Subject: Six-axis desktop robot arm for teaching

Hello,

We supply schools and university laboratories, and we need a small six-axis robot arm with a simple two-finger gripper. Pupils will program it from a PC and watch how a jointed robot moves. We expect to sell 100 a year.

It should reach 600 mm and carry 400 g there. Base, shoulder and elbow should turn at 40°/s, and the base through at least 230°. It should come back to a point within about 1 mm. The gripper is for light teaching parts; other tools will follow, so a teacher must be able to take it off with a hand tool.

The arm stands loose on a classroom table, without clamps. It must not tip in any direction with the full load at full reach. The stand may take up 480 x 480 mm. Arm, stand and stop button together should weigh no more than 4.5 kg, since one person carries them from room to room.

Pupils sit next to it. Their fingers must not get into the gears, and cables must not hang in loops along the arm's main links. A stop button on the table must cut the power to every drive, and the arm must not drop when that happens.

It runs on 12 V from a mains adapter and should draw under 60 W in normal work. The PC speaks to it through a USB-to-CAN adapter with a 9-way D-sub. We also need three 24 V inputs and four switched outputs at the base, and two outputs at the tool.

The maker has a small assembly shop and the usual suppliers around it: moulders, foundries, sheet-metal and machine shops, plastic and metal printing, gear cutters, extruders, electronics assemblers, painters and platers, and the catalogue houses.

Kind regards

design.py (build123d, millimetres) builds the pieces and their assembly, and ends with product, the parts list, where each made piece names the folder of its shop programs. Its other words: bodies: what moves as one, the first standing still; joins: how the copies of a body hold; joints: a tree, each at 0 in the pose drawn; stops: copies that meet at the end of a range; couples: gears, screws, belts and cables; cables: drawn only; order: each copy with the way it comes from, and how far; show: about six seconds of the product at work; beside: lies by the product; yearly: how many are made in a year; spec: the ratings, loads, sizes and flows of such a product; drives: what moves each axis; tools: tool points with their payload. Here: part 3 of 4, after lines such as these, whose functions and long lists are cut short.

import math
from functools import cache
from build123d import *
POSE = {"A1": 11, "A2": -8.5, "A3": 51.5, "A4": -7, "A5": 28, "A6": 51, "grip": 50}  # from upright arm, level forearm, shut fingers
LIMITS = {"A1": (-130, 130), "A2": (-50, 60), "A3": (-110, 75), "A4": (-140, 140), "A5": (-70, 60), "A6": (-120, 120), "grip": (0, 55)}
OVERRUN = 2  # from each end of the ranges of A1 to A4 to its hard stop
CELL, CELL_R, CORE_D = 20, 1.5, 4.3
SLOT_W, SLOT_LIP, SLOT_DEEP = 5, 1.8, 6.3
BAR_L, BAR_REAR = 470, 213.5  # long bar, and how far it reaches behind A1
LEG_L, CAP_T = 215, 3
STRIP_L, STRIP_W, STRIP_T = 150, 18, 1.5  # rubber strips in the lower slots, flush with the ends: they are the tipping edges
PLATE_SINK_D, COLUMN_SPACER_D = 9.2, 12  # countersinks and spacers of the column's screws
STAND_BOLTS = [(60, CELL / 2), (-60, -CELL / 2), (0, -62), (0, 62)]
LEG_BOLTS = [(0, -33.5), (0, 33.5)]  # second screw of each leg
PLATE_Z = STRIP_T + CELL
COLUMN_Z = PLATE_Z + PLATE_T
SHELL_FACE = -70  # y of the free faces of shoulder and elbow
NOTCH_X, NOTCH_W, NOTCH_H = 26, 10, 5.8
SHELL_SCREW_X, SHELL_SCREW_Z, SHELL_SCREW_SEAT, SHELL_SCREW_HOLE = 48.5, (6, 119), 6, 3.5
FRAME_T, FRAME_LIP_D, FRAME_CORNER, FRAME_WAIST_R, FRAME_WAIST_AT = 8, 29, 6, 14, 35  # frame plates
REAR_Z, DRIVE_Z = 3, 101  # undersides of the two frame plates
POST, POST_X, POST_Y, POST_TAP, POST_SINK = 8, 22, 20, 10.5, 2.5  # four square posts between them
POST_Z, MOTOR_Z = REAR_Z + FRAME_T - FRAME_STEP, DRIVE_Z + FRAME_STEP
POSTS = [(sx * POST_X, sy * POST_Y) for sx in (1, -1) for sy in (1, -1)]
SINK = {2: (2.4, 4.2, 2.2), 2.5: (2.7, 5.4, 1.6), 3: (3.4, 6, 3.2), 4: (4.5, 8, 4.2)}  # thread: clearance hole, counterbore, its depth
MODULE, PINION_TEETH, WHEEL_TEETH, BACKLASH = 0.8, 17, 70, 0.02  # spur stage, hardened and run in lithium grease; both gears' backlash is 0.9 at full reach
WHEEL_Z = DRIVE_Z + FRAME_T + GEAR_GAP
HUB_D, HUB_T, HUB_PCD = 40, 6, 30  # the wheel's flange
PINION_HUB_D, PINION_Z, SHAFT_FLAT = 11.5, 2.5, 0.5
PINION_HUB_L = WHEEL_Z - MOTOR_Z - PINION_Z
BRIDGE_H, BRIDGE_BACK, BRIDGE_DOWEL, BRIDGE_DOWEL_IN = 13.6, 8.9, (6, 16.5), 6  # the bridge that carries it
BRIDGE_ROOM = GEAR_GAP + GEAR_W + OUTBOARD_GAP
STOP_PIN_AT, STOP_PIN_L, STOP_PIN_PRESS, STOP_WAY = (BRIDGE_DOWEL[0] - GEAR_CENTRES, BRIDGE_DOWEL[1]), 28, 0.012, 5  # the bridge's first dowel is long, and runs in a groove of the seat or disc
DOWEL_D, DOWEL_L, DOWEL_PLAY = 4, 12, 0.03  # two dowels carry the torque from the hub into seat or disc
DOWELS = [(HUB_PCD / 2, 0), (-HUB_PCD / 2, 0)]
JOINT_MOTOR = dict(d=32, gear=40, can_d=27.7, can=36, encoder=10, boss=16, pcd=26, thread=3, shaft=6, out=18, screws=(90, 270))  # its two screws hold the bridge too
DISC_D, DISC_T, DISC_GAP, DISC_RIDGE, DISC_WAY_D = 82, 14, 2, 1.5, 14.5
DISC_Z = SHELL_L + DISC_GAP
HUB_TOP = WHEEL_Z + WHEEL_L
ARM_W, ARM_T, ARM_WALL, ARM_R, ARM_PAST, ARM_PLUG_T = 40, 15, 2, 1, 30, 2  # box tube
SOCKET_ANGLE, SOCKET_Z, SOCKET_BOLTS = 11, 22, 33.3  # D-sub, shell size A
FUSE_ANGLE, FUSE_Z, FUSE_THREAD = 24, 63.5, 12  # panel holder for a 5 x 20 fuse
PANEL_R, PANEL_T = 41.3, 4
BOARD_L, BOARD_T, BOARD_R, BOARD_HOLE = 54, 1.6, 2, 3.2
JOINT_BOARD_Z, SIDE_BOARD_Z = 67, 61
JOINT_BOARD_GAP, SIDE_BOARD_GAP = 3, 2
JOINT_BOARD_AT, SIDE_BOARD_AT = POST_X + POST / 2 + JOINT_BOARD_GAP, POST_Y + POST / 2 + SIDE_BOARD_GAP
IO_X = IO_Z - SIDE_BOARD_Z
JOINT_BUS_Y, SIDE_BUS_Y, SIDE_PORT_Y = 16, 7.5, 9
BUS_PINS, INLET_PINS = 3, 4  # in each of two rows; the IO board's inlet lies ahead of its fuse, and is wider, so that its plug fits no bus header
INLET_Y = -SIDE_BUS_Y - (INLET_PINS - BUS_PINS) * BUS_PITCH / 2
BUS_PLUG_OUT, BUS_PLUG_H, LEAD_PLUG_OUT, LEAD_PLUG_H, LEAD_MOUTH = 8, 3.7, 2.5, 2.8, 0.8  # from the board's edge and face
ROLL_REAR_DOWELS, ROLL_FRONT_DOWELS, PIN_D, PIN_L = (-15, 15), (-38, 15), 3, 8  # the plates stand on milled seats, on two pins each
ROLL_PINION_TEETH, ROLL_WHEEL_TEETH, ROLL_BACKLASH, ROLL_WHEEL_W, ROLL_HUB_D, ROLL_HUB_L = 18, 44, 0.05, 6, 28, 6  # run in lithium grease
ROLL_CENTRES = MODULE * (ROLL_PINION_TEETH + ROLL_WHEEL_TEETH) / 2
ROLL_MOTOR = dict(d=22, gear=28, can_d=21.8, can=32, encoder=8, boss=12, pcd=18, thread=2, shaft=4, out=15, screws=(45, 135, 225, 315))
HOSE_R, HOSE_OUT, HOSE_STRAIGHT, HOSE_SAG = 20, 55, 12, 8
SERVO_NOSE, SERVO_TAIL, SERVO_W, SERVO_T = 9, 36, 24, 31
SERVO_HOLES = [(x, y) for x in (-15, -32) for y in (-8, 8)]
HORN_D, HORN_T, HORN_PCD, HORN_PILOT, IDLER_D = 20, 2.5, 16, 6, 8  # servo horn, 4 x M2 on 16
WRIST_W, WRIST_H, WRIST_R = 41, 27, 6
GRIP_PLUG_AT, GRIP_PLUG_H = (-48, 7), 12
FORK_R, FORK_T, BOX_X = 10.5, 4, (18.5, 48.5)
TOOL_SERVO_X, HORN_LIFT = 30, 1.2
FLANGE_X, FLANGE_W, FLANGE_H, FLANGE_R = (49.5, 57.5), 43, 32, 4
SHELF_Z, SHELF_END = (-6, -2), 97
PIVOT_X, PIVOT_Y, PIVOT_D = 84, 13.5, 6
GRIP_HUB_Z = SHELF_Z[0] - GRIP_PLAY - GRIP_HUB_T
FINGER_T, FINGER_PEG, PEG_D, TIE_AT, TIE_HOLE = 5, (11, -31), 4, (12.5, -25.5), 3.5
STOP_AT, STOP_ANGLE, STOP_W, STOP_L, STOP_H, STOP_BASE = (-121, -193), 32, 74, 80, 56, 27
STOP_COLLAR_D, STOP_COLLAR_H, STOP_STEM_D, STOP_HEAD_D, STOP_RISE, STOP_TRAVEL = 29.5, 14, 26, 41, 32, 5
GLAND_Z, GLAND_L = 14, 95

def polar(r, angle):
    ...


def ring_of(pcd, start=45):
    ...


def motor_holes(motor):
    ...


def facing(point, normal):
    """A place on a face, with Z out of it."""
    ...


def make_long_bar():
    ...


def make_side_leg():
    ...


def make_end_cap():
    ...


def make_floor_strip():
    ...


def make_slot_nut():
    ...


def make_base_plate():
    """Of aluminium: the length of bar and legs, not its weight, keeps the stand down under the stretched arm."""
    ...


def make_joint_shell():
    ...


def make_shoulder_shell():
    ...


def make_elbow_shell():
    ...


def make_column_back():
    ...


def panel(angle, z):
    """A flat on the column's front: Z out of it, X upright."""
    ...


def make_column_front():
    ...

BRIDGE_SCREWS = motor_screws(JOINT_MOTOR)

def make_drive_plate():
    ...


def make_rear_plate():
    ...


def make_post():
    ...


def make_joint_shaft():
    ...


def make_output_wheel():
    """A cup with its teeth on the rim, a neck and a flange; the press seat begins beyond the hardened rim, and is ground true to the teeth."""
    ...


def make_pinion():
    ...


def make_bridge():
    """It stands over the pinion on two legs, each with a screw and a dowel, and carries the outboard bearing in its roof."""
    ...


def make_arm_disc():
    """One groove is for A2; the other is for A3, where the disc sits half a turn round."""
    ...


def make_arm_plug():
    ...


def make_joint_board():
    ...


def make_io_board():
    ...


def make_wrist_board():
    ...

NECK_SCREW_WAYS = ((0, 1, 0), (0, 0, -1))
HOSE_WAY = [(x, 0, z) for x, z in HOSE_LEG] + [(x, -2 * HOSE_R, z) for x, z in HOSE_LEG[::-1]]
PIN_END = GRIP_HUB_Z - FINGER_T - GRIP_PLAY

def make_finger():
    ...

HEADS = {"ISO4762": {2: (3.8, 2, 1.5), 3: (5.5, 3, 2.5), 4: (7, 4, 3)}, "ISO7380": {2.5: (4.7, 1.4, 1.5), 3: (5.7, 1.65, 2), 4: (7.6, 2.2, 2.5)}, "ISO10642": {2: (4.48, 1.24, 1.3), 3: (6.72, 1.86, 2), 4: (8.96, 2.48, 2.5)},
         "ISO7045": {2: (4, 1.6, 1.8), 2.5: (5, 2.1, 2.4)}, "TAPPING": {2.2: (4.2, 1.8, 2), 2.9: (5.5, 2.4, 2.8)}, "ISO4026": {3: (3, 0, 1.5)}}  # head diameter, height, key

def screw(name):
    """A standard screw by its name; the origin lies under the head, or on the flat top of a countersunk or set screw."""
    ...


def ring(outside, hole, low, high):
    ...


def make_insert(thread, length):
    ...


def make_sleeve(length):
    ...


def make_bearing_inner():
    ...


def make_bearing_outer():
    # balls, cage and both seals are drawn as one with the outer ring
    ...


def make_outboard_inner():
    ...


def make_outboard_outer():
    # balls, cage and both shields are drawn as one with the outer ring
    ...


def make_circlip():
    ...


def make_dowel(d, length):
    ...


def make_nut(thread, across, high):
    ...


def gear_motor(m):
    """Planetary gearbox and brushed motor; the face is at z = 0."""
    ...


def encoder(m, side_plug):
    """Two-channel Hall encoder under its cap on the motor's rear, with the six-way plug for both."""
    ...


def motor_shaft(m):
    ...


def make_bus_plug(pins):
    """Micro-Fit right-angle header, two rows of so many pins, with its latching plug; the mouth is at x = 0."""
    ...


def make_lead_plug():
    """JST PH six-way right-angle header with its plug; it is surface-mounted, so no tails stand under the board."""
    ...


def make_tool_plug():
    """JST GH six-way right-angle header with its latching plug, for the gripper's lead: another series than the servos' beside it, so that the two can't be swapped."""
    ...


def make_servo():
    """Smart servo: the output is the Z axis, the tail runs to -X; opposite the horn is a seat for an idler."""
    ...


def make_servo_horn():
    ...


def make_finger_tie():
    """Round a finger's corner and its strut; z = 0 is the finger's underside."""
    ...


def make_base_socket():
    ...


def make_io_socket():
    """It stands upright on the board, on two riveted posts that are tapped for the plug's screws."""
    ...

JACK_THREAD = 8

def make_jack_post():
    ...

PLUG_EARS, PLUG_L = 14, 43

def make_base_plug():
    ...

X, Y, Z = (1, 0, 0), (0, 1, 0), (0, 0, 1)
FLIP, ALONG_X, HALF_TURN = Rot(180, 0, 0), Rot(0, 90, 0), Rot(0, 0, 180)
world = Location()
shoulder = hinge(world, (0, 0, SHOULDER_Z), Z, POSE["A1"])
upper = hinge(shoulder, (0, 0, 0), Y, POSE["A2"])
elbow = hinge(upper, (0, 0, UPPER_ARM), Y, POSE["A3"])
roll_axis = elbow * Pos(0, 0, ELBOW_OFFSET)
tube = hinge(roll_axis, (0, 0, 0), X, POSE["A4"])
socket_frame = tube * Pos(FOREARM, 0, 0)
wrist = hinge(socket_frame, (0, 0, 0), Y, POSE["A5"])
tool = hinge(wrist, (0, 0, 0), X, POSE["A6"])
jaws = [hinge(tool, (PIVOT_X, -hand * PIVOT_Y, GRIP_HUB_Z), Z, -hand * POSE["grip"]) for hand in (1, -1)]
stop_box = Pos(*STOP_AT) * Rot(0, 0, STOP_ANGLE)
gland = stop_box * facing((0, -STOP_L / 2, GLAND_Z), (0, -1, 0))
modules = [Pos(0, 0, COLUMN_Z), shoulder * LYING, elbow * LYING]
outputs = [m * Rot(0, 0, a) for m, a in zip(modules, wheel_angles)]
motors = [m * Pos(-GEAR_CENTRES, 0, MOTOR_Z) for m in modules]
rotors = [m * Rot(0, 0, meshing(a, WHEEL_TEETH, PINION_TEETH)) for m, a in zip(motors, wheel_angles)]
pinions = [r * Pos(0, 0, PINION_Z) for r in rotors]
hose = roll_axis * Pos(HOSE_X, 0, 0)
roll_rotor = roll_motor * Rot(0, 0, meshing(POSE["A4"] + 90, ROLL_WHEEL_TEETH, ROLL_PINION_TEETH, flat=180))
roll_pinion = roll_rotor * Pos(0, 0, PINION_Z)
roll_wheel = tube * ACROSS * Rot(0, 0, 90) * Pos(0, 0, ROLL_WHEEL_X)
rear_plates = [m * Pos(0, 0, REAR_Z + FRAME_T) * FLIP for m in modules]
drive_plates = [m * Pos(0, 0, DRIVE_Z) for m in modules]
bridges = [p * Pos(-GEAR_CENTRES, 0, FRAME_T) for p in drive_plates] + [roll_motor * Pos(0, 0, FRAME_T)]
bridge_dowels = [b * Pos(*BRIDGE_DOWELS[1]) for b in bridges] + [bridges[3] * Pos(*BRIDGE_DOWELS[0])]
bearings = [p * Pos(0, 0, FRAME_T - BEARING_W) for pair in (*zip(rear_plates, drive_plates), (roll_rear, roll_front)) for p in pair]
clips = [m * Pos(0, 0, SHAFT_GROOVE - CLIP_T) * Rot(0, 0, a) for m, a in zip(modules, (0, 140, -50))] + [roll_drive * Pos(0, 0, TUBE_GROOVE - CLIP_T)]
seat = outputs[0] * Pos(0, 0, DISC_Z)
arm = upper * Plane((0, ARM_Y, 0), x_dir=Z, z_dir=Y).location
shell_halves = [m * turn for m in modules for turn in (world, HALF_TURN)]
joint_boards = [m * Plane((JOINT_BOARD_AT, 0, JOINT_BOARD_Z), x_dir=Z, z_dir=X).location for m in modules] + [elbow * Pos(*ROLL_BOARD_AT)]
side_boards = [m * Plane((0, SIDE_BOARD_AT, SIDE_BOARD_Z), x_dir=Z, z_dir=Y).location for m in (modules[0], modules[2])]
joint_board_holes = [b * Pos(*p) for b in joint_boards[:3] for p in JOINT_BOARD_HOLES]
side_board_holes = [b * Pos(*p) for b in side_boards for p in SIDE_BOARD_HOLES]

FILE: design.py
bus_plugs = [b * Pos(-BOARD_L / 2, s * y, BOARD_T) for boards, y, sides in ((joint_boards, JOINT_BUS_Y, (-1, 1)), (side_boards[:1], SIDE_BUS_Y, (1,)), (side_boards[1:], SIDE_BUS_Y, (-1, 1))) for b in boards for s in sides]
servo_port, tool_port = (side_boards[1] * Pos(BOARD_L / 2, s * SIDE_PORT_Y, BOARD_T) * HALF_TURN for s in (-1, 1))
lead_plugs = [b * Pos(-BOARD_L / 2, 0, BOARD_T) for b in joint_boards] + [servo_port]
socket_panel, fuse_panel = modules[0] * panel(SOCKET_ANGLE, SOCKET_Z).location, modules[0] * panel(FUSE_ANGLE, FUSE_Z).location
socket_bolts = [socket_panel * Pos(s * SOCKET_BOLTS / 2, 0, 0) for s in (-1, 1)]
bend_servo = socket_frame * Rot(-90, 0, 0)
bend_horn = wrist * Rot(-90, 0, 0)
TOOL_SERVO = Plane((TOOL_SERVO_X, 0, 0), x_dir=Z, z_dir=X).location
cheek = wrist * Pos(0, WRIST_W / 2 - FORK_T, 0) * Rot(-90, 0, 0)
grip_motor = tool * Pos(PIVOT_X, -PIVOT_Y, SHELF_Z[1]) * Rot(0, 0, -90)
fingers = [jaws[0] * Pos(0, 0, -FINGER_T), jaws[1] * FLIP]
finger_washers = [jaws[0] * Pos(0, 0, -FINGER_T) * FLIP, tool * Pos(PIVOT_X, PIVOT_Y, PIN_END) * FLIP]
MID_Z = STRIP_T + CELL / 2
legs = [Rot(0, 0, a) * Pos(CELL, 0, MID_Z) for a in (-90, 90)]
caps = [facing((x, y, MID_Z), (s, 0, 0)) for x, s in ((BAR_L - BAR_REAR, 1), (-BAR_REAR, -1)) for y in (-CELL / 2, CELL / 2)] + [leg * Pos(LEG_L, 0, 0) * ALONG_X for leg in legs]
strips = [Pos(x, y, 0) for x in (BAR_L - BAR_REAR - STRIP_L, -BAR_REAR) for y in (-CELL / 2, CELL / 2)] + [leg * Pos(LEG_L - STRIP_L, 0, -MID_Z) for leg in legs]
slot_nuts = [Pos(x, y, PLATE_Z - SLOT_LIP) * Rot(0, 0, 0 if x else math.copysign(90, y)) for x, y in STAND_BOLTS + LEG_BOLTS]
supply_socket, can_plug = facing((-75, -375, 7.5), (-0.6, -0.8, 0)), Plane((60, -300, 7.5), x_dir=X, z_dir=(0, -1, 0)).location

# Screws in metal threads, and the set screws, go in with medium threadlocker.
FASTENERS = {"Stand screw": "ISO4762 M4x16", "Column screw": "ISO10642 M4x25", "Post screw": "ISO7380 M4x10", "Motor screw": "ISO4762 M3x22", "Bridge screw": "ISO4762 M3x16",
             "Pinion set screw": "ISO4026 M3x3", "Seat screw": "ISO4762 M4x14", "Foot screw": "ISO7380 M3x10", "Front screw": "TAPPING 2.2x4.5", "Shoulder screw": "ISO4762 M4x20", "Arm screw": "ISO4762 M4x20",
             "Board screw": "ISO7380 M3x10", "Shell screw": "TAPPING 2.9x16", "Carrier screw": "ISO7380 M4x10", "Web screw": "ISO7380 M4x20", "Roll plate screw": "ISO10642 M3x10", "Roll motor screw": "ISO4762 M2x10",
             "Wheel set screw": "ISO4026 M3x4", "Roll board screw": "TAPPING 2.9x6.5", "Cover screw": "ISO10642 M2x10", "Neck screw": "ISO7380 M2.5x5", "Socket screw": "ISO10642 M2x10",
             "Servo screw": "ISO10642 M2x8", "Cheek screw": "ISO10642 M2x8", "Horn screw": "ISO7045 M2x4", "Flange screw": "ISO4762 M2x6", "Gripper screw": "ISO7380 M3x10",
             "Grip motor screw": "ISO4762 M3x22", "Finger screw": "TAPPING 2.2x13", "Pivot screw": "ISO7380 M3x16", "Plug screw": "ISO7045 M2.5x12", "Guard screw": "TAPPING 2.9x9.5"}


# ================================================================ the product
def of(name, *numbers):
    return [f"{name}-{n}" for n in numbers]


def some(name, count, lot=0):
    """The copies of one lot: with count 4, lot 1 is copies 5 to 8."""
    return of(name, *range(lot * count + 1, (lot + 1) * count + 1))


def at(frame, *point):
    return [round(v, 3) for v in (frame * Pos(*point)).position]


def way(frame, *direction):
    return [round(v, 6) for v in ((frame * Pos(*direction)).position - frame.position).normalized()]


def made(name, material, finish):
    return {name: {"folder": name.lower().replace(" ", "_"), "material": material, "finish": finish}}


def tapped(d, pitch, places, depth):
    return [{"male": False, "d": d, "pitch": pitch, "from": list(p), "to": [p[0], p[1], p[2] - depth]} for p in places]


def bought(name, material, finish, grams, **more):
    return {"bought": name, "material": material, "finish": finish, "grams": grams, **more}


def motor_threads(m, pitch):
    return tapped(m["thread"], pitch, [(x, y, 0) for x, y in motor_holes(m)], 2 * m["thread"] + 1)


WHITE, BLACK, ALUMINIUM = "#f4f4f6 plastic", "#1c1c1e plastic", "aluminium 6061-T6"
MOTOR_NAME = "planetary gear motor 32 mm, 12 V, 189:1, 30 rpm, 1.8 N m, 1.1 A, ball-bearing output for 140 N side load, Hall encoder"
ROLL_MOTOR_NAME = "planetary gear motor 22 mm, 12 V, 316:1, 25 rpm, 0.5 N m, 0.4 A, ball-bearing output for 50 N side load, Hall encoder"
SERVO_NAME = "smart servo 45 x 24 x 31, serial bus, 7 to 12 V, 2.4 N m stall, travel 320 degrees"
GRIP_NAME = "right-angle plastic gear motor 224:1, 6 V, 45 rpm, 0.25 N m and 0.8 A at stall, two shaft ends"
STOP_NAME = "emergency stop station 74 x 80, 40 mm head, 1 NC, 10 A at 12 V DC"
OUTBOARD_NAME = "deep-groove ball bearing 6700 ZZ, 10 x 15 x 4, 850 N dynamic, 435 N static"

pieces = {
    **made("Long bar", "aluminium 6063-T6", "aluminium"), **made("Side leg", "aluminium 6063-T6", "aluminium"), **made("Base plate", ALUMINIUM, "#1c1c1e paint"),
    **{k: v for name in ("Column front", "Column back", "Joint shell", "Shoulder shell", "Elbow shell", "Shoulder seat", "Arm disc", "Forearm cover", "Wrist socket", "Wrist bracket", "Horn cheek")
       for k, v in made(name, "PA12", WHITE).items()},
    **{k: v for name in ("Shoulder foot", "Elbow foot", "Carrier", "Tool flange", "Gripper frame", "Gripper guard", "Driving gear", "Driven gear") for k, v in made(name, "PA12", BLACK).items()},
    **{k: v for name in ("Rear plate", "Drive plate", "Roll rear plate", "Roll front plate") for k, v in made(name, ALUMINIUM, "black anodised aluminium").items()},
    **made("Post", ALUMINIUM, "aluminium"), **made("Bridge", ALUMINIUM, "aluminium"), **made("Upper arm", "aluminium 6063-T6", "#ecece6 paint"), **made("Forearm tube", ALUMINIUM, "aluminium"),
    **made("Joint shaft", ALUMINIUM, "aluminium"), **made("Finger", "acetal (POM)", BLACK),
    **made("Output wheel", "steel C45", "blackened steel"), **made("Roll wheel", "aluminium 7075-T6", "dark grey anodised aluminium"),
    **made("Pinion", "steel C45", "blackened steel"), **made("Roll pinion", "steel C45", "blackened steel"),
    **made("Joint board", "FR4", "green"), **made("IO board", "FR4", "green"), **made("Wrist board", "FR4", "green"),
    **{name: {"bought": size} for name, size in FASTENERS.items()},
    **{name: {"bought": FASTENERS[name], "finish": "blackened steel"} for name in ("Stand screw", "Grip motor screw", "Gripper screw", "Neck screw", "Finger screw")},
    "Stand washer": {"bought": "ISO7089 M4", "finish": "blackened steel"}, "Socket nut": {"bought": "ISO4032 M3"},
    **{name: {"bought": f"ISO2338 {DOWEL_D}x{DOWEL_L}"} for name in ("Dowel", "Bridge dowel")}, **{name: {"bought": f"ISO2338 {PIN_D}x{PIN_L}"} for name in ("Roll dowel", "Roll stop pin")},
    "Stop pin": bought(f"hardened dowel pin {DOWEL_D} m6 x {STOP_PIN_L}, steel, ISO 8734", "bearing steel 100Cr6", "steel", 2.7),
    "Seat insert": {"bought": "INSERT M4x8"}, "Foot insert": {"bought": "INSERT M4x8"}, "Cheek insert": {"bought": "INSERT M2x4"},
    "Tenon insert": {"bought": "INSERT M3x4"}, "Shelf insert": {"bought": "INSERT M3x4"},
    "Bearing outer ring": {"bought": "BEARING 6804", "finish": "blackened steel"}, "Bearing inner ring": {"bought": "BEARING 6804"},
    "Outboard outer ring": bought(OUTBOARD_NAME, "bearing steel 100Cr6", "steel", 1.2), "Outboard inner ring": bought(OUTBOARD_NAME, "bearing steel 100Cr6", "steel", 0.7),
    "Circlip": bought("shaft circlip DIN 471 20 x 1.2, groove 19 x 1.3", "spring steel", "steel", 1.3, flexible=True),
    "Slot nut": bought("T-slot nut for profile, slot 5, M4, drop-in with ball, steel", "mild steel", "zinc steel", 2.4, threads=tapped(4, 0.7, [(0, 0, 0.8)], 4.5)),
    "End cap": bought("soft cover cap for profile 20 x 20", "TPE", BLACK, 1.4), "Floor strip": bought("anti-slip strip for slot 5, 18 wide, 150 long", "rubber", "black rubber", 7.7),
    "Friction ring": bought("felt ring 80 x 73 x 3, self-adhesive, pressed to 2 in place", "wool felt", "black rubber", 0.6, flexible=True),
    "Arm plug": bought("tube end plug for tube 40 x 15 x 2", "LDPE", WHITE, 2.4),
    "Board spacer": bought("round spacer M3 x 3, bore 3.2, outside 6, nylon", "PA6", "white plastic", 0.07), "Side spacer": bought("round spacer M3 x 2, bore 3.2, outside 6, nylon", "PA6", "white plastic", 0.05),
    "Column spacer": bought("round spacer M4 x 3, bore 4.5, outside 12, steel", "mild steel", "zinc steel", 2.3),
    "Pivot sleeve": bought("round spacer M3 x 12, bore 3.2, outside 6, nylon", "PA6", "white plastic", 0.28),
    "Joint motor": bought(MOTOR_NAME, "steel and zinc", "zinc steel", 217, threads=motor_threads(JOINT_MOTOR, 0.5)), "Joint motor shaft": bought(MOTOR_NAME, "steel C45", "steel", 5),
    "Joint encoder": bought(MOTOR_NAME, "PA6", BLACK, 8), "Roll encoder": bought(ROLL_MOTOR_NAME, "PA6", BLACK, 4),
    "Roll motor": bought(ROLL_MOTOR_NAME, "steel and zinc", "zinc steel", 94, threads=motor_threads(ROLL_MOTOR, 0.4)), "Roll motor shaft": bought(ROLL_MOTOR_NAME, "steel C45", "steel", 2.5),
    "Bus connector": bought("Micro-Fit 3.0 right-angle header 2 x 3 with latching plug, 8.5 A a pin", "PA6", "black plastic", 2.5),
    "Inlet connector": bought("Micro-Fit 3.0 right-angle header 2 x 4 with latching plug, 8.5 A a pin", "PA6", "black plastic", 3.1),
    "Lead connector": bought("JST PH right-angle surface-mount header, six ways, with plug, 2 A a pin", "PA6", "white plastic", 0.7),
    "Tool connector": bought("JST GH right-angle surface-mount header, six ways, with latching plug, 1 A a pin", "PA6", "white plastic", 0.35),
    "Gripper connector": bought("wire connector 2 x 3, 2 mm pitch, with plug, 2 A a pin", "PA6", WHITE, 0.5),
    "Base socket": bought("D-sub socket, 15 ways, solder cups, 5 A a pin", "steel", "zinc steel", 8), "IO socket": bought("D-sub socket, 9 ways, upright on the board, with jack posts, 5 A a pin", "steel", "zinc steel", 7),
    "Jack post": bought("D-sub jack post M3, tapped M2.5", "brass", "nickel", 0.8, threads=[{"male": True, "d": 3, "pitch": 0.5, "from": [0, 0, 0], "to": [0, 0, -JACK_THREAD]}, *tapped(2.5, 0.45, [(0, 0, 5)], 4.5)]),
    "Base plug": bought("D-sub plug, 15 ways, 5 A a pin, in its hood", "ABS", BLACK, 22),
    "Fuse holder": bought("panel fuse holder with fuse 5 x 20, T 6.3 A", "bakelite", BLACK, 6, threads=[{"male": True, "d": FUSE_THREAD, "pitch": 1, "from": [0, 0, 0], "to": [0, 0, -9]}]),
    "Fuse nut": bought("panel nut M12 x 1, plastic", "PA6", BLACK, 0.3, threads=tapped(FUSE_THREAD, 1, [(0, 0, 3)], 3)),
    "Hose": bought("slit corrugated conduit NW 12, 135 long", "PP", "#dcdcd6 plastic", 6, flexible=True),
    "Servo": bought(SERVO_NAME, "PA6-GF30", BLACK, 58, threads=tapped(2, 0.4, [(x, y, SERVO_T / 2) for x, y in SERVO_HOLES], 6.5)),
    "Servo horn": bought(SERVO_NAME, "aluminium", "black anodised aluminium", 2.5, threads=tapped(2, 0.4, [(x, y, SERVO_T / 2 + HORN_T) for x, y in ring_of(HORN_PCD)], HORN_T - 0.1)),
    "Servo idler": bought(SERVO_NAME, "acetal (POM)", BLACK, 0.2),
    "Grip gearbox": bought(GRIP_NAME, "ABS", "#efeedc plastic", 11), "Grip motor": bought(GRIP_NAME, "zinc steel", "zinc steel", 15),
    "Grip motor end": bought(GRIP_NAME, "PA6", "#ead9a6 plastic", 2), "Grip shaft": bought(GRIP_NAME, "PA6", "white plastic", 1), "Grip strap": bought(GRIP_NAME, "PVC", "clear", 0.4),
    "Finger tie": bought("cable tie 2.5 x 100, nylon, 80 N", "PA6", BLACK, 0.15, flexible=True), "Finger washer": bought("wide washer 3.2 x 12 x 1", "mild steel", "blackened steel", 0.8),
    "Stop base": bought(STOP_NAME, "PC", BLACK, 45, threads=[{"male": False, "d": 20, "pitch": 1.5, "from": [0, -STOP_L / 2, GLAND_Z], "to": [0, 2.5 - STOP_L / 2, GLAND_Z]}]),
    "Stop lid": bought(STOP_NAME, "PC", "#f6d91c plastic", 42), "Stop collar": bought(STOP_NAME, "PA6", BLACK, 30), "Stop head": bought(STOP_NAME, "PA6", "#e8283c plastic", 14),
    "Stop gland": bought("cable gland M20 x 1.5 with spiral bend guard", "PA6", BLACK, 18, threads=[{"male": True, "d": 20, "pitch": 1.5, "from": [0, 0, 0], "to": [0, 0, -8]}]),
    "Supply socket": bought("in-line power DIN socket, 4 pins, 7.5 A a pin, for the 12 V 8.5 A mains adapter", "PVC", BLACK, 12),
    "CAN plug": bought("D-sub plug, 9 ways, in its hood, for the USB-to-CAN adapter", "ABS", BLACK, 16),
}


def frame_of(k):
    """What stands still in joint module k."""
    return [*some("Rear plate", 1, k), *some("Drive plate", 1, k), *some("Post", 4, k), *some("Post screw", 4, k), *(some("Post screw", 4, k + 2) if k else []), *some("Bearing outer ring", 2, k),
            *some("Joint motor", 1, k), *some("Joint encoder", 1, k), *some("Motor screw", 2, k), *bridge_of(k), *board_of(k), *some("Board spacer", 4, k), *some("Board screw", 4, k), *some("Shell screw", 4, k)]


def bridge_of(k):
    """Bridge k, its bearing's outer ring and its two dowels."""
    return [*some("Bridge", 1, k), *some("Outboard outer ring", 1, k), *some("Bridge dowel", 1, k), f"Stop pin-{k + 1}" if k < 3 else "Bridge dowel-5"]


def board_of(k):
    """Board k with its connectors: four joint boards, the IO board and the wrist board."""
    return [*[[f"Joint board-{n + 1}", *some("Bus connector", 2, n), f"Lead connector-{n + 1}"] for n in range(4)],
            ["IO board-1", "Inlet connector-1", "Bus connector-9", "IO socket-1"],
            ["Wrist board-1", *of("Bus connector", 10, 11), "Lead connector-5", "Tool connector-1"]][k]


def output_of(k):
    return [*some("Joint shaft", 1, k), *some("Output wheel", 1, k), *some("Dowel", 2, k), *some("Circlip", 1, k), *some("Bearing inner ring", 2, k)]


GRIP_MOTOR = ["Grip gearbox-1", "Grip motor-1", "Grip motor end-1", "Grip strap-1"]
bodies = {
    "base": ["Base plate-1"],
    "shoulder": [*output_of(0), *frame_of(1), "Shoulder seat-1", "Friction ring-1", *some("Seat screw", 4), *some("Seat insert", 4), "Shoulder foot-1", "Front screw-1", *some("Foot screw", 4), *some("Shoulder screw", 4), "Shoulder shell-1", "Joint shell-1"],
    "upper arm": [*output_of(1), *output_of(2), *some("Arm disc", 2), "Upper arm-1", *some("Arm screw", 8), *some("Arm plug", 2)],
    "elbow": [*frame_of(2), *board_of(5), *some("Side spacer", 4, 1), *some("Board screw", 4, 4), "Elbow foot-1", *some("Foot screw", 4, 1), *some("Foot insert", 4), "Elbow shell-1", "Joint shell-2",
              "Carrier-1", *some("Carrier screw", 2), *some("Web screw", 2), "Roll rear plate-1", "Roll front plate-1", *some("Roll dowel", 4), *some("Roll plate screw", 4), *some("Bearing outer ring", 2, 3),
              "Roll motor-1", "Roll encoder-1", *some("Roll motor screw", 4), *bridge_of(3), *some("Bridge screw", 2), *board_of(3), *some("Roll board screw", 4), "Hose-1", "Forearm cover-1", "Cover screw-1"],
    "tube": ["Forearm tube-1", *some("Bearing inner ring", 2, 3), "Circlip-4", "Roll wheel-1", "Roll stop pin-1", "Wheel set screw-1", "Wrist socket-1", *some("Neck screw", 2), "Gripper connector-1",
             "Servo-1", "Servo idler-1", *some("Socket screw", 3)],
    "wrist": ["Wrist bracket-1", "Servo horn-1", "Servo-2", *some("Servo screw", 4), "Horn cheek-1", *some("Cheek insert", 3), *some("Cheek screw", 3), *some("Horn screw", 4)],
    "tool": ["Tool flange-1", "Servo horn-2", *some("Flange screw", 4), "Gripper frame-1", "Gripper guard-1", *some("Guard screw", 2), *some("Tenon insert", 2), *some("Gripper screw", 2), *some("Shelf insert", 3), *GRIP_MOTOR,
             *some("Grip motor screw", 2), "Pivot sleeve-1", "Finger washer-2", "Pivot screw-1"],
    "driving finger": ["Grip shaft-1", "Driving gear-1", "Finger-1", "Finger tie-1", "Finger washer-1", "Finger screw-1"],
    "driven finger": ["Driven gear-1", "Finger-2", "Finger tie-2"],
    **{f"A{k} pinion": [f"Joint motor shaft-{k}", f"Pinion-{k}", f"Pinion set screw-{k}", f"Outboard inner ring-{k}"] for k in (1, 2, 3)},
    "A4 pinion": ["Roll motor shaft-1", "Roll pinion-1", "Pinion set screw-4", "Outboard inner ring-4"],
    "stop button": ["Stop head-1"],
}

shafts = some("Joint shaft", 3) + ["Forearm tube-1"]
rears, fronts = some("Rear plate", 3) + ["Roll rear plate-1"], some("Drive plate", 3) + ["Roll front plate-1"]
joins = [
    *[[f"End cap-{k + 1}", bar, "press"] for k, bar in enumerate(["Long bar-1"] * 4 + some("Side leg", 2))],
    *[[f"Floor strip-{k + 1}", bar, "press"] for k, bar in enumerate(["Long bar-1"] * 4 + some("Side leg", 2))],  # they are slid into the slot, and only the rubber's friction keeps their place
    *[[f"Bearing outer ring-{2 * k + 1}", rears[k], "press"] for k in range(4)],
    *[[f"Bearing inner ring-{2 * k + 2}", shafts[k], "press"] for k in range(4)],
    *[[f"Outboard outer ring-{k + 1}", f"Bridge-{k + 1}", "press"] for k in range(4)],
    *[[f"Circlip-{k + 1}", shafts[k], "snap"] for k in range(4)],
    *[[other, f"Output wheel-{k + 1}", "press"] for k in range(3) for other in (f"Joint shaft-{k + 1}", *some("Dowel", 2, k))],  # the m6 oversize of the ISO 2338 dowels isn't drawn
    *[[pin, fronts[k], "press"] for k in range(4) for pin in bridge_of(k)[2:]],
    *[[pin, plate, "press"] for k, plate in enumerate((rears[3], fronts[3])) for pin in some("Roll dowel", 2, k)], ["Roll stop pin-1", "Roll wheel-1", "press"],
    *[[plug, board_of(k)[0], "solder"] for k in range(6) for plug in board_of(k)[1:]],  # only the header is soldered; the plug, which pulls out of it, is drawn as one with it
    *[[insert, host, "press"] for name, count, host in (("Seat insert", 4, "Shoulder seat-1"), ("Foot insert", 4, "Elbow foot-1"), ("Cheek insert", 3, "Wrist bracket-1"),
                                                        ("Tenon insert", 2, "Gripper frame-1"), ("Shelf insert", 3, "Gripper frame-1")) for insert in some(name, count)],  # knurled, and melted in
    *[[plug, "Upper arm-1", "press"] for plug in some("Arm plug", 2)], ["Gripper connector-1", "Wrist socket-1", "press"],  # their fins and barbs are drawn as a plain oversize
    ["Friction ring-1", "Shoulder seat-1", "glue"], ["Wrist socket-1", "Forearm tube-1", "glue"], ["Hose-1", "Carrier-1", "snap"], ["Finger tie-1", "Finger-1", "tie"], ["Finger tie-2", "Finger-2", "tie"],
]


def joint(name, on, moves, frame, axis, limits=None):
    ends = {"range": [end - POSE[limits] for end in LIMITS[limits]]} if limits else {}
    return {"name": name, "type": "hinge", "on": on, "moves": moves, "at": at(frame, 0, 0, 0), "axis": way(frame, *axis), **ends}


RATIO, ROLL_RATIO = WHEEL_TEETH / PINION_TEETH, ROLL_WHEEL_TEETH / ROLL_PINION_TEETH
joints = [
    joint("A1", "base", "shoulder", seat, Z, "A1"), joint("A2", "shoulder", "upper arm", upper, Y, "A2"), joint("A3", "upper arm", "elbow", elbow, Y, "A3"),
    joint("A4", "elbow", "tube", tube, X, "A4"), joint("A5", "tube", "wrist", wrist, Y, "A5"), joint("A6", "wrist", "tool", tool * Pos(FLANGE_X[0], 0, 0), X, "A6"),
    joint("grip", "tool", "driving finger", jaws[0], (0, 0, -1), "grip"), joint("second finger", "tool", "driven finger", jaws[1], Z, "grip"),
    *[joint(f"A{k + 1} motor", on, f"A{k + 1} pinion", rotor, Z) for k, (on, rotor) in enumerate(zip(("base", "shoulder", "elbow", "elbow"), rotors + [roll_rotor]))],
    {"name": "stop", "type": "slide", "on": "base", "moves": "stop button", "at": at(stop_box, 0, 0, STOP_H + STOP_RISE), "axis": [0, 0, -1], "range": [0, STOP_TRAVEL], "holds_by": ["Stop collar-1", "Stop head-1"]},
]


def run(body, frame, *corners, r=None):
    """Corners of a cable's way on one body; they are rounded with r, or with three diameters where there is room."""
    return [(body, (frame * Pos(*p)).position, r) for p in corners]


def cable(d, finish, *runs):
    corners = [c for part in runs for c in part]
    sides = [b[1] - a[1] for a, b in zip(corners, corners[1:])]
    turns = [0] + [math.radians(a.get_angle(b)) for a, b in zip(sides, sides[1:])] + [0]
    wanted = [(c[2] or 3.08 * d) * math.tan(t / 2) for c, t in zip(corners, turns)]
    room = [min(1, s.length / max(a + b, 1e-6)) for s, a, b in zip(sides, wanted, wanted[1:])]
    through = [(corners[0][0], corners[0][1], sides[0])]
    for k, (body, p, _) in enumerate(corners[1:-1], 1):
        a, b, reach = sides[k - 1].normalized(), sides[k].normalized(), wanted[k] * min(room[k - 1], room[k])
        middle = p + (b - a).normalized() * reach * math.tan(turns[k] / 4) if turns[k] > 0.01 else p
        through += [(body, middle, a + b)] if reach < 1 else [(body, p - a * reach, a), (body, middle, a + b), (body, p + b * reach, b)]
    through.append((corners[-1][0], corners[-1][1], sides[-1]))
    kept = through[:1] + [t for t, following in zip(through[1:], through[2:]) if all((t[1] - other[1]).length > 0.8 for other in (through[0], following))] + through[-1:]
    return {"d": d, "finish": finish, "through": [[body, [round(v, 2) for v in p], [round(v, 4) for v in along.normalized()]] for body, p, along in kept]}


# Rails: the 12 V 8.5 A mains adapter feeds the base socket and the T 6.3 A fuse. Supply, return and the two legs of the stop loop take three of the socket's pins each, CAN the last three.
# The motor rail, 12 V, 3.5 A with the payload at full reach and 7.5 A with every drive at its limit, runs from the fuse through the orange cord and the stop button's NC contact, so the button cuts every drive.
# The logic rail, 12 V 0.6 A, stays on; a 0.75 A resettable fuse on the IO board guards its thin cores, and each board makes its 5 V from it.
# The bus has six thin-walled cores: motor rail and return of 0.75 mm2, like the fuse's lead and both supply cords, and logic rail, its return, CAN high and low of 0.14 mm2.
# It goes socket - IO board - A1 - A2 - A3 - wrist board - A4; the IO board and the A4 board end it with 120 ohms, and a TVS array guards the CAN pair on every board.
# The lead from the socket ends in an eight-way plug with two ways empty, all other bus leads in six-way plugs of one pin-out.
# Motors A1 to A4 hang on the H-bridge of their joint board, their Hall encoders on its interrupt inputs, by one six-core lead each.
# The bridge limits the current to 0.7 A (A4) or, with the board's jumper shut, to 1.6 A (A1 to A3). At power-up each of these joints creeps against a hard stop, and counts from there.
# The wrist board steps the motor rail down to 7.4 V, 3 A at most, for the two servos (on doubled cores, with their serial bus; their sensors are inside them) and for the gripper's H-bridge: 0.64 A to shut, 0.2 A to hold.
# The gripper's lead and connector also bring 5 V and two tool outputs to the wrist, 1 A a core at most. Three 24 V inputs and four solid-state relays end in the 9-way socket in the column's back.
# There are no holding brakes and no fan. Without the motor rail a relay on each joint board shorts its motor: the stretched, loaded arm creeps down at about 5 degrees a second, and wrist and gripper go limp.
# A cable is drawn whole up to the part that it feeds, without its cores and their solder joints
BUS_H, LEAD_H = BOARD_T + BUS_PLUG_H, BOARD_T + LEAD_PLUG_H
JOINT_BUS = [(JOINT_BOARD_AT + BUS_H, s * JOINT_BUS_Y, JOINT_BOARD_Z - BOARD_L / 2 - BUS_PLUG_OUT) for s in (1, -1)]
SIDE_BUS = [(s * SIDE_BUS_Y, SIDE_BOARD_AT + BUS_H, SIDE_BOARD_Z - BOARD_L / 2 - BUS_PLUG_OUT) for s in (1, -1)]
INLET = (INLET_Y, *SIDE_BUS[1][1:])
JOINT_LEAD = (JOINT_BOARD_AT + LEAD_H, 0, JOINT_BOARD_Z - BOARD_L / 2 - LEAD_PLUG_OUT)
LOW_WAY, MOTOR_WAY, HIGH_WAY, ARM_WAY = 13.3, 20, 99.4, DISC_Z + DISC_T + ARM_T / 2  # Z at which cables cross a module
BUS_D, LEAD_D, FUSE_LEAD_D, TRUNK_D, WIRE_D = 4.2, 3, 3.6, 5.5, 1.2
GREY, DARK = "#8c939b rubber", "black rubber"
CUPS = polar(PANEL_R - 8, SOCKET_ANGLE - 90)
FUSE_TAG = polar(PANEL_R - 24, FUSE_ANGLE - 90)
level = lambda p, z: (p[0], p[1], z)
port = lambda s: [(s * SIDE_PORT_Y, SIDE_BOARD_AT + LEAD_H, SIDE_BOARD_Z + BOARD_L / 2 + LEAD_PLUG_OUT), (s * SIDE_PORT_Y, SIDE_BOARD_AT + LEAD_H, HIGH_WAY), (s * SIDE_PORT_Y, 13, HIGH_WAY), (s * SIDE_PORT_Y, 13, 70)]
notch = lambda z: (NOTCH_X, NOTCH_H / 2, z)
from_notch = [notch(9), level(JOINT_BUS[0], 24.5), JOINT_BUS[0]]
across = [SIDE_BUS[0], level(SIDE_BUS[0], LOW_WAY), (14, 9, LOW_WAY), level(JOINT_BUS[1], LOW_WAY), JOINT_BUS[1]]
to_wrist = lambda s: [*run("elbow", modules[2], *port(s), (14 * s, 0, 55), (14 * s, -8, 42), (1.6 * s - 4.7, -23, 31)), *run("elbow", roll_axis, (1.6 * s - 4.7, -39, 1.6 * s)),
                      *run("elbow", hose, *[(x, y, z + 1.6 * s) for x, y, z in HOSE_WAY[-2:0:-1]], r=HOSE_R - 0.5), *run("elbow", roll_axis, (-30, 0, 1.6 * s)), *run("tube", socket_frame, (-200, s, 1.6 * s), (-80, 2 * s, 0))]
cables = [
    *[cable(LEAD_D, DARK, run(body, m, *[level(p, MOTOR_WAY) for p in ((-23.9, -7.7), (-10, -17.4), (8, -17.4), JOINT_LEAD)], JOINT_LEAD)) for body, m in zip(("base", "shoulder", "elbow"), modules)],
    cable(LEAD_D, DARK, run("elbow", roll_axis, (-24.5, -ROLL_CENTRES, 0), (-34, -ROLL_CENTRES, 0)), run("elbow", lead_plugs[3], (-23, 0, LEAD_PLUG_H), (-LEAD_PLUG_OUT, 0, LEAD_PLUG_H))),
    cable(BUS_D, GREY, run("base", modules[0], level(CUPS, 16), (-16, -4, LOW_WAY), level(INLET, LOW_WAY), INLET)),
    cable(FUSE_LEAD_D, "red rubber", run("base", modules[0], level(CUPS, 30), (4.3, -24, 30), level(FUSE_TAG, 45), level(FUSE_TAG, FUSE_Z - 1.5))),
    cable(BUS_D, GREY, run("base", modules[0], *across)),
    cable(BUS_D, GREY, run("base", modules[0], JOINT_BUS[0], level(JOINT_BUS[0], 24.5), (24.5, 0, 12.5), (24.5, 0, -7.3), (-1, 0, -7.3), (-1, 0, 20)),
          run("shoulder", modules[1], (0, 60, -SHELL_FACE), (0, 21, -SHELL_FACE), (11, 8, 45), (11, 8, LOW_WAY), level(JOINT_BUS[1], LOW_WAY), JOINT_BUS[1])),
    cable(TRUNK_D, GREY, run("shoulder", modules[1], *from_notch[::-1], notch(-8), (25, -19, -10), (5, -25, -16), (-8, -10, -18), (1, 2, -15), (1, 2, 15)),
          run("upper arm", outputs[1], (0, 0, 110), (0, 0, ARM_WAY)), run("upper arm", outputs[2], (0, 0, ARM_WAY), (0, 0, 110)),
          run("elbow", modules[2], (-5, 0, 25), (-5, 0, -15), notch(-15), *from_notch)),
    cable(BUS_D, GREY, run("elbow", modules[2], *across)),
    cable(BUS_D, GREY, run("elbow", modules[2], SIDE_BUS[1], level(SIDE_BUS[1], LOW_WAY), (-14.5, 10, LOW_WAY), (-14, -6, 25), (-4.5, -24, 25)), run("elbow", elbow, (-4.5, -45, 53.5), (-31.5, -48, 53.5)),
          run("elbow", bus_plugs[6], (-20.5, 0, BUS_PLUG_H), (-BUS_PLUG_OUT, 0, BUS_PLUG_H))),
    cable(LEAD_D, DARK, to_wrist(-1), run("tube", socket_frame, (-SERVO_TAIL, -2, 0))),
    cable(LEAD_D, DARK, to_wrist(1), run("tube", socket_frame, (-64, 2, -2), (GRIP_PLUG_AT[0], 4, -2), (*GRIP_PLUG_AT, WRIST_H / 2 - 4))),
    # Each wrist wire lays a loop behind the part that it feeds; A5 and A6 take it up toward the ends of their ranges
    *[cable(WIRE_D, DARK, run("tube", socket_frame, (2.5 * k - 21, 3 * k - 8, -SERVO_W / 2), (2.5 * k - 21, 3 * k - 10, -22), r=9), run("wrist", wrist, (k - 1, 2 * k - 12, 3.5 * k - 42), r=12 - 2.5 * k),
            run("wrist", wrist, (12.5 - k, 2 * k - 10, 1.5 * k - 35), (10.5, 19 - 1.5 * k, 1.5 * k - 35), (10.5, 19 - 1.5 * k, -18 - 1.5 * k), (10.5, 4, -18 - 1.5 * k), (TOOL_SERVO_X - SERVO_T / 2, 4, -18 - 1.5 * k))) for k in range(4)],
    *[cable(WIRE_D, colour, run("tube", socket_frame, (GRIP_PLUG_AT[0] + 3, GRIP_PLUG_AT[1] + s, 19), (-25, 16 + s, 22), r=25), run("wrist", wrist, (8, 26 + s, 11), r=25),
            run("tool", tool, (51, 24 + s, 7), (51, 23 + s, -24), (59.5, 23 + s, -24), (59.5, 23.5 + s, 4 + s), (68, 36, 7 + s), (PIVOT_X - 10, 36, 7 + s))) for colour, s in (("red rubber", 0.7), ("white rubber", -0.7))],
    cable(6.5, "#f4744a rubber", run("base", socket_panel, (3, 0, PLUG_L - 8), (3, 0, PLUG_L + 25)), run("base", world, (26, -158, 13), (18, -245, 3.3), (25, -350, 3.3), (-15, -370, 8), r=45),
          run("base", gland, (0, 0, GLAND_L + 25), (0, 0, -STOP_L / 2 + 5), r=25)),
    cable(6, DARK, run("base", socket_panel, (-3.5, 2, PLUG_L - 8), (-3.5, 2, PLUG_L + 8)), run("base", world, (9, -150, 41), (6, -248, 27), (-10, -292, 6), (-40, -328, 3), r=60), run("base", supply_socket, (0, 0, -25), (0, 0, 0))),
    cable(4, DARK, run("base", socket_panel, (-2.5, -3.2, PLUG_L - 8), (-2.5, -3.2, PLUG_L + 8)), run("base", world, (15.5, -130, 44), (16, -180, 24), (19, -235, 12), (40, -262, 10), r=50), run("base", can_plug, (0, 0, -25), (0, 0, 0))),
]


def put(copies, frame=None, direction=None, travel=0):
    copies = [copies] if isinstance(copies, str) else list(copies)
    return {"put": copies, **({"from": way(frame, *direction), "travel": travel} if frame else {})}


def moved(copies, frame, *moves):
    """Put in by several straight moves, listed from the place outward."""
    return {"put": copies, "path": [[travel * v for v in way(frame, *direction)] for direction, travel in moves]}


def group(name, *steps):
    return {"group": name, "steps": list(steps)}


def fitted(name, frame, direction, travel, *steps):
    """Built aside, then put in."""
    return [group(name, *steps), put("@" + name, frame, direction, travel)]


BACK_X, BACK_Y, BACK_Z = (-1, 0, 0), (0, -1, 0), (0, 0, -1)


def bearing(k, direction, travel):
    """It is pressed by the ring that is tight: a rear one into its plate, a front one on to its shaft."""
    return put([f"Bearing outer ring-{k + 1}", f"Bearing inner ring-{k + 1}"], bearings[k], direction, travel)


def board_steps(k, spacers=None, screws=None):
    place = (joint_boards + side_boards)[k]
    return [*([put(spacers, place, Z, 40)] if spacers else []), *fitted(f"board {k + 1}", place, Z, 50, put(board_of(k)[0]), put(board_of(k)[1:], place, Z, 15)), put(screws, place, Z, 40)]


def bridge_steps(k, screws):
    place = bridges[k]
    return [*fitted(f"bridge {k + 1}", place, Z, 35, put(f"Bridge-{k + 1}"), put([f"Outboard outer ring-{k + 1}", f"Outboard inner ring-{k + 1}"], place, BACK_Z, 20)), put(screws, place, Z, 30)]


def module_steps(k):
    m, n = modules[k], k + 1
    rear = [put(some("Post screw", 4, k + 2), m, BACK_Z, 30)] if k else [put(some("Column spacer", 4), m, BACK_Z, 20), put("Base plate-1", m, BACK_Z, 30), put(some("Column screw", 4), m, BACK_Z, 40)]
    return [put(f"Drive plate-{n}"), put(bridge_of(k)[2:], m, Z, 20), put(some("Post", 4, k), m, BACK_Z, 20), put(some("Post screw", 4, k), m, Z, 30),
            *fitted(f"output {n}", m, Z, 140, put(f"Joint shaft-{n}"), bearing(2 * k + 1, BACK_Z, 120), put(f"Output wheel-{n}", m, Z, 30), put(some("Dowel", 2, k), m, Z, 20)),
            *fitted(f"motor {n}", m, BACK_Z, 120, put([f"Joint {part}-{n}" for part in ("motor", "motor shaft", "encoder")]), put(f"Pinion-{n}", m, Z, 30), put(f"Pinion set screw-{n}", pinions[k], X, 15)),
            *bridge_steps(k, some("Motor screw", 2, k)),
            *fitted(f"rear plate {n}", m, BACK_Z, 30, put(f"Rear plate-{n}"), bearing(2 * k, Z, 20)), *rear,
            put(f"Circlip-{n}", m, BACK_Z, 30), *board_steps(k, some("Board spacer", 4, k), some("Board screw", 4, k))]


def shell_screws(k):
    return [put(some("Shell screw", 2, h), shell_halves[h], BACK_Y, 50) for h in (2 * k, 2 * k + 1)]


# For service the gripper comes off after two screws, and the forearm cover and one half of each shell without parting a joint: that frees the plugs and most boards.
# The A4 motor tilts out once its board, bridge and pinion are off. A motor of A1 to A3 is changed with its module unscrewed from the links; no press fit is undone.
# Cables, with their plugs on, are drawn in as each module goes on; arm plugs, hose, cover and the last shell halves close their ways. They have no steps of their own here
order = [
    put("Long bar-1"), put("Slot nut-1", world, X, 220), put("Slot nut-2", world, BACK_X, 175), put(of("Floor strip", 1, 2), world, X, 180), put(of("Floor strip", 3, 4), world, BACK_X, 180),
    *[put(f"End cap-{k + 1}", caps[k], Z, 20) for k in range(4)],
    *[step for k, leg in enumerate(legs) for step in fitted(f"leg {k + 1}", leg, X, 30, put(f"Side leg-{k + 1}"), put(of("Slot nut", k + 3, k + 5), leg, BACK_X, 60),
                                                            put(f"Floor strip-{k + 5}", leg, X, 180), put(f"End cap-{k + 5}", leg, X, 20))],
    *fitted("column drive", world, Z, 40, *module_steps(0)), put(of("Stand washer", 5, 6), world, Z, 140), put(of("Stand screw", 5, 6), world, Z, 160),
    *board_steps(4, some("Side spacer", 4), some("Board screw", 4, 3)), put("Column back-1", world, Y, 60),
    *fitted("column front", world, BACK_Y, 80, put("Column front-1"), put("Base socket-1", socket_panel, Z, 20), put(some("Jack post", 2), socket_panel, Z, 20), put(some("Socket nut", 2), socket_panel, BACK_Z, 20),
            put("Fuse holder-1", fuse_panel, Z, 40), put("Fuse nut-1", fuse_panel, BACK_Z, 50)),
    *shell_screws(0), put(some("Stand washer", 4), world, Z, 140), put(some("Stand screw", 4), world, Z, 160),
    *fitted("seat", world, Z, 30, put("Shoulder seat-1"), put("Friction ring-1", world, BACK_Z, 20), put(some("Seat insert", 4), world, Z, 30)), put(some("Seat screw", 4), world, Z, 45),
    *fitted("shoulder drive", world, Z, 50, *module_steps(1), put("Shoulder foot-1", world, BACK_Z, 30), put(some("Foot screw", 4), world, BACK_Z, 40), put("Front screw-1", shoulder, BACK_Y, 20),
            put("Shoulder shell-1", world, BACK_Z, 60)),
    put(some("Shoulder screw", 4), world, Z, 100), put("Arm disc-1", upper, Y, 30), put("Upper arm-1", upper, Y, 30), put(some("Arm screw", 4), upper, Y, 50),
    *fitted("elbow drive", upper, BACK_Y, 30, *module_steps(2), *board_steps(5, some("Side spacer", 4, 1), some("Board screw", 4, 4)),
            *fitted("elbow foot", elbow, Z, 30, put("Elbow foot-1"), put(some("Foot insert", 4), elbow, Z, 20)), put(some("Foot screw", 4, 1), elbow, Z, 40),
            put("Elbow shell-1", elbow, Z, 60), put("Arm disc-2", upper, Y, 30)),
    put(some("Arm screw", 4, 1), upper, Y, 50),
    *fitted("forearm drive", elbow, Z, 40, put("Carrier-1"),
            *fitted("roll rear plate", elbow, Z, 50, put("Roll rear plate-1"), bearing(6, Z, 20), put(some("Roll dowel", 2), elbow, BACK_Z, 15)),
            *fitted("roll front plate", elbow, Z, 50, put("Roll front plate-1"), put(some("Roll dowel", 2, 1), elbow, BACK_Z, 15), put(bridge_of(3)[2:], elbow, X, 20),
                    put(["Roll motor-1", "Roll motor shaft-1", "Roll encoder-1"], elbow, BACK_X, 30), put(some("Roll motor screw", 4), elbow, X, 30),
                    *fitted("roll pinion", elbow, X, 30, put("Roll pinion-1"), put("Pinion set screw-4", roll_pinion, X, 15))),
            put(some("Roll plate screw", 4), elbow, BACK_Z, 25),
            *fitted("tube", elbow, X, 120, put("Forearm tube-1"), bearing(7, BACK_Z, 110)), moved(["Circlip-4"], elbow, (BACK_X, 3.5), (Z, 45)),
            *fitted("roll wheel", elbow, X, 200, put("Roll wheel-1"), put("Roll stop pin-1", roll_wheel, BACK_Y, 15)), put("Wheel set screw-1", roll_wheel, X, 25),
            *bridge_steps(3, some("Bridge screw", 2))),
    put(some("Carrier screw", 2) + some("Web screw", 2), elbow, Z, 60), *board_steps(3, screws=some("Roll board screw", 4)),
    *fitted("wrist socket", tube, X, 40, put("Wrist socket-1"), put("Gripper connector-1", tube, Z, 15), put(["Servo-1", "Servo horn-1", "Servo idler-1"], tube, X, 50), put(some("Socket screw", 3), tube, Y, 20)),
    *[put(f"Neck screw-{k + 1}", tube, side, 25) for k, side in enumerate(NECK_SCREW_WAYS)],
    put("Arm plug-1", arm, BACK_X, 20), put("Arm plug-2", arm, X, 20), put("Joint shell-1", world, Z, 60), *shell_screws(1), put("Joint shell-2", elbow, BACK_Z, 60), *shell_screws(2),
    put("Hose-1", elbow, Z, 40), put("Forearm cover-1", elbow, Z, 60), put("Cover screw-1", elbow, Z, 25),
    *fitted("wrist bracket", wrist, BACK_Y, 50, put("Wrist bracket-1"), put(some("Cheek insert", 3), wrist, Y, 15), moved(["Servo-2", "Servo horn-2"], wrist, (BACK_Z, HORN_LIFT), (BACK_X, 70)), put(some("Servo screw", 4), wrist, X, 20)),

    put("Horn cheek-1", wrist, Y, 20), put(some("Cheek screw", 3) + some("Horn screw", 4), wrist, Y, 20),
    put("Tool flange-1", tool, X, 20), put(some("Flange screw", 4), tool, X, 25),
    *fitted("gripper", tool, X, 20, put("Gripper frame-1"), put(some("Shelf insert", 3), tool, Z, 25), put(some("Tenon insert", 2), tool, BACK_Z, 15),
            put([*GRIP_MOTOR, "Grip shaft-1"], tool, Z, 40), put(some("Grip motor screw", 2), tool, Z, 40),
            *[step for k, hub in enumerate(("Driving gear-1", "Driven gear-1"), 1)
              for step in fitted(f"finger {k}", tool, BACK_Z, 30, put(hub), put(f"Finger-{k}", tool, BACK_Z, 15), {"put": [f"Finger tie-{k}"], "in_place": "tied"})],
            put("Pivot sleeve-1", tool, BACK_Z, 30), put(some("Finger washer", 2), tool, BACK_Z, 30), put(["Finger screw-1", "Pivot screw-1"], tool, BACK_Z, 40),
            put("Gripper guard-1", tool, BACK_Z, 30), put(some("Guard screw", 2), tool, BACK_Z, 30)),
    put(some("Gripper screw", 2), tool, BACK_Z, 30),
    put("Base plug-1", socket_panel, Z, 40), put(some("Plug screw", 2), socket_panel, Z, 50),
    *fitted("stop box", world, Z, 30, put(["Stop base-1", "Stop lid-1", "Stop collar-1", "Stop head-1"]), put("Stop gland-1", gland, Z, 20)),
    put(["Supply socket-1", "CAN plug-1"], world, Z, 30),
]

HARD_STOPS = {"A1": ["Shoulder seat-1", "Stop pin-1"], "A2": ["Arm disc-1", "Stop pin-2"], "A3": ["Arm disc-2", "Stop pin-3"], "A4": ["Roll stop pin-1", "Bridge-4"]}
PICK = {axis: angle - POSE[axis] for axis, angle in {"A2": 32, "A3": 17, "A4": 0, "A5": 41, "A6": 0}.items()}

product = {
    "name": "Six-axis desktop teaching arm",
    "yearly": 100,
    "pieces": pieces,
    "bodies": bodies,
    "joins": joins,
    "joints": joints,
    "stops": [
        *[{"joint": axis, "at": end + side * OVERRUN - POSE[axis], "between": pair} for axis, pair in HARD_STOPS.items() for side, end in zip((-1, 1), LIMITS[axis])],
        {"joint": "grip", "at": LIMITS["grip"][1] - POSE["grip"], "between": ["Driving gear-1", "Gripper frame-1"]},
    ],
    "couples": [
        *[{"follows": f"A{k} motor", "drive": f"A{k}", "ratio": sign * RATIO, "between": [f"Pinion-{k}", f"Output wheel-{k}"]} for k, sign in ((1, -1), (2, -1), (3, 1))],
        {"follows": "A4 motor", "drive": "A4", "ratio": -ROLL_RATIO, "between": ["Roll pinion-1", "Roll wheel-1"]},
        {"follows": "second finger", "drive": "grip", "ratio": 1, "between": ["Driven gear-1", "Driving gear-1"]},
    ],
    # A1 to A4: rated torque is the gear motor's times the spur ratio at 95 %, and peak is at the current limit. The servos are rated at a third of their stall torque.
    # The 0.4 kg is the arm's rating, for any tool on its flange. This gripper is for light teaching parts: its pads pinch with 1.3 N as they shut and then with 0.4 N, and its round notches hold up to 200 g.
    "drives": [
        *[{"joint": f"A{k}", "by": [f"Joint motor-{k}", f"Joint motor shaft-{k}"], "rated": 7, "peak": 10, "speed": 40, "brake": False} for k in (1, 2, 3)],
        {"joint": "A4", "by": ["Roll motor-1", "Roll motor shaft-1"], "rated": 1.15, "peak": 2, "speed": 60, "brake": False},
        *[{"joint": f"A{k + 4}", "by": [f"Servo-{k}", f"Servo horn-{k}"], "rated": 0.8, "peak": 2.4, "speed": 90, "brake": False} for k in (1, 2)],
        {"joint": "grip", "by": ["Grip gearbox-1", "Grip shaft-1"], "rated": 0.06, "peak": 0.2, "speed": 180, "brake": False},
    ],
    # Stretched out between a leg and the short end of the bar with the full payload, the arm has a reserve of 2.0 N m against tipping; stopping A2 from full speed in 0.2 s takes 1.0.
    "tools": [{"on": "Gripper frame-1", "at": at(tool, PIVOT_X + 50, 0, GRIP_HUB_Z - FINGER_T / 2), "payload_kg": 0.4}],
    "cables": cables,
    "order": order,
    "beside": ["Stop base-1", "Stop lid-1", "Stop collar-1", "Stop head-1", "Stop gland-1"],
    "show": [
        {"move": {"A1": -45, **PICK}, "seconds": 1.5},
        {"move": {"grip": -40}, "seconds": 0.5},
        {"move": {"A1": 10, "A2": -5, "A3": -60, "A4": 70, "A5": -60, "A6": 40}, "seconds": 1.5},
        {"move": {"A1": 60, **PICK}, "seconds": 1.5},
        {"move": {"grip": 0}, "seconds": 0.5},
        {"move": {"A1": 0, "A2": 0, "A3": 0, "A4": 0, "A5": 0, "A6": 0}, "seconds": 1.5},
    ],
    "spec": {"grams": 4600, "volts": 12, "watts": 60},
}


if __name__ == "__main__":
    bolt = {name: screw(size) for name, size in FASTENERS.items()}
    side_leg, end_cap, floor_strip, slot_nut, washer = make_side_leg(), make_end_cap(), make_floor_strip(), make_slot_nut(), ring(9, 4.3, 0, 0.8)
    rear_plate, drive_plate, post, shaft, wheel, pinion = make_rear_plate(), make_drive_plate(), make_post(), make_joint_shaft(), make_output_wheel(), make_pinion()
    inner_ring, outer_ring, circlip, dowel, pin, stop_pin = make_bearing_inner(), make_bearing_outer(), make_circlip(), make_dowel(DOWEL_D, DOWEL_L), make_dowel(PIN_D, PIN_L), make_dowel(DOWEL_D + STOP_PIN_PRESS, STOP_PIN_L)
    bridge, outboard_inner, outboard_outer, column_spacer = make_bridge(), make_outboard_inner(), make_outboard_outer(), ring(COLUMN_SPACER_D, SINK[4][0], 0, REAR_Z)
    joint_motor, joint_rotor, joint_encoder = gear_motor(JOINT_MOTOR), motor_shaft(JOINT_MOTOR), encoder(JOINT_MOTOR, side_plug=True)
    joint_board, spacer, side_spacer, bus_plug, lead_plug = make_joint_board(), make_sleeve(JOINT_BOARD_GAP), make_sleeve(SIDE_BOARD_GAP), make_bus_plug(BUS_PINS), make_lead_plug()
    joint_shell, arm_disc, arm_plug, jack_post, socket_nut = make_joint_shell(), make_arm_disc(), make_arm_plug(), make_jack_post(), make_nut(3, 5.5, 2.4)
    insert_m2, insert_m3, insert_m4 = make_insert(2, 4), make_insert(3, 4), make_insert(4, 8)
    servo, horn, finger, finger_tie, finger_washer = make_servo(), make_servo_horn(), make_finger(), make_finger_tie(), ring(12, 3.2, 0, 1)
    bridge_screws = [b * Pos(x, y, BRIDGE_H - SINK[3][2]) for b in bridges for x, y in BRIDGE_SCREWS]
    grub = lambda shaft, length, z: facing((shaft / 2 - SHAFT_FLAT + length, 0, z), X)
    assembly = Compound(children=[
        Pos(-BAR_REAR, 0, MID_Z) * make_long_bar(),  # Long bar-1
        *[p * side_leg for p in legs],  # Side leg
        *[p * end_cap for p in caps],  # End cap
        *[p * floor_strip for p in strips],  # Floor strip
        *[p * slot_nut for p in slot_nuts],  # Slot nut
        Pos(0, 0, PLATE_Z) * make_base_plate(),  # Base plate-1
        *[Pos(x, y, COLUMN_Z) * washer for x, y in STAND_BOLTS + LEG_BOLTS],  # Stand washer
        *[Pos(x, y, COLUMN_Z + 0.8) * bolt["Stand screw"] for x, y in STAND_BOLTS + LEG_BOLTS],  # Stand screw
        *[Pos(x, y, COLUMN_Z) * column_spacer for x, y in POSTS],  # Column spacer
        *[Pos(x, y, PLATE_Z + (PLATE_SINK_D - HEADS["ISO10642"][4][0]) / 2) * FLIP * bolt["Column screw"] for x, y in POSTS],  # Column screw
        *[p * rear_plate for p in rear_plates],  # Rear plate
        *[p * drive_plate for p in drive_plates],  # Drive plate
        *[m * Pos(x, y, POST_Z) * post for m in modules for x, y in POSTS],  # Post
        *[p * Pos(x, y, FRAME_T - POST_SINK) * bolt["Post screw"] for p in drive_plates + rear_plates[1:] for x, y in POSTS],  # Post screw
        *[p * outer_ring for p in bearings],  # Bearing outer ring
        *[p * inner_ring for p in bearings],  # Bearing inner ring
        *[p * shaft for p in outputs],  # Joint shaft
        *[p * circlip for p in clips],  # Circlip
        *[p * Pos(0, 0, WHEEL_Z) * wheel for p in outputs],  # Output wheel
        *[p * Pos(x, y, HUB_TOP - HUB_T) * dowel for p in outputs for x, y in DOWELS],  # Dowel
        *[p * joint_motor for p in motors],  # Joint motor
        *[p * joint_encoder for p in motors],  # Joint encoder
        *[p * joint_rotor for p in rotors],  # Joint motor shaft
        *[p * pinion for p in pinions],  # Pinion
        *[p * grub(JOINT_MOTOR["shaft"], 3, PINION_HUB_L / 2) * bolt["Pinion set screw"] for p in pinions],  # Pinion set screw
        *[p * bridge for p in bridges],  # Bridge
        *[p * Pos(0, 0, BRIDGE_ROOM) * outboard_outer for p in bridges],  # Outboard outer ring
        *[p * Pos(0, 0, BRIDGE_ROOM) * outboard_inner for p in bridges],  # Outboard inner ring
        *[p * Pos(0, 0, -BRIDGE_DOWEL_IN) * dowel for p in bridge_dowels],  # Bridge dowel
        *[m * Pos(*STOP_PIN_AT, MOTOR_Z) * stop_pin for m in modules],  # Stop pin
        *[p * bolt["Motor screw"] for p in bridge_screws[:-2]],  # Motor screw
        *[p * bolt["Bridge screw"] for p in bridge_screws[-2:]],  # Bridge screw
        *[p * joint_board for p in joint_boards],  # Joint board
        side_boards[0] * make_io_board(),  # IO board-1
        side_boards[1] * make_wrist_board(),  # Wrist board-1
        side_boards[0] * Pos(IO_X, 0, BOARD_T) * Rot(0, 0, 90) * make_io_socket(),  # IO socket-1
        *[p * Pos(0, 0, -JOINT_BOARD_GAP) * spacer for p in joint_board_holes],  # Board spacer
        *[p * Pos(0, 0, -SIDE_BOARD_GAP) * side_spacer for p in side_board_holes],  # Side spacer
        *[p * Pos(0, 0, BOARD_T) * bolt["Board screw"] for p in joint_board_holes + side_board_holes],  # Board screw
        *[p * bus_plug for p in bus_plugs],  # Bus connector
        side_boards[0] * Pos(-BOARD_L / 2, INLET_Y, BOARD_T) * make_bus_plug(INLET_PINS),  # Inlet connector-1
        *[p * lead_plug for p in lead_plugs],  # Lead connector
        tool_port * make_tool_plug(),  # Tool connector-1
        shell_halves[0] * make_column_front(),  # Column front-1
        shell_halves[1] * make_column_back(),  # Column back-1
        *[shell_halves[k] * joint_shell for k in (2, 5)],  # Joint shell
        shell_halves[3] * make_shoulder_shell(),  # Shoulder shell-1
        shell_halves[4] * make_elbow_shell(),  # Elbow shell-1
        *[p * facing((SHELL_SCREW_X, -SHELL_SCREW_SEAT, z), (0, -1, 0)) * bolt["Shell screw"] for p in shell_halves for z in SHELL_SCREW_Z],  # Shell screw
        socket_panel * make_base_socket(),  # Base socket-1
        *[p * Pos(0, 0, -PANEL_T) * FLIP * socket_nut for p in socket_bolts],  # Socket nut
        *[p * Pos(0, 0, 1) * jack_post for p in socket_bolts],  # Jack post
        socket_panel * make_base_plug(),  # Base plug-1
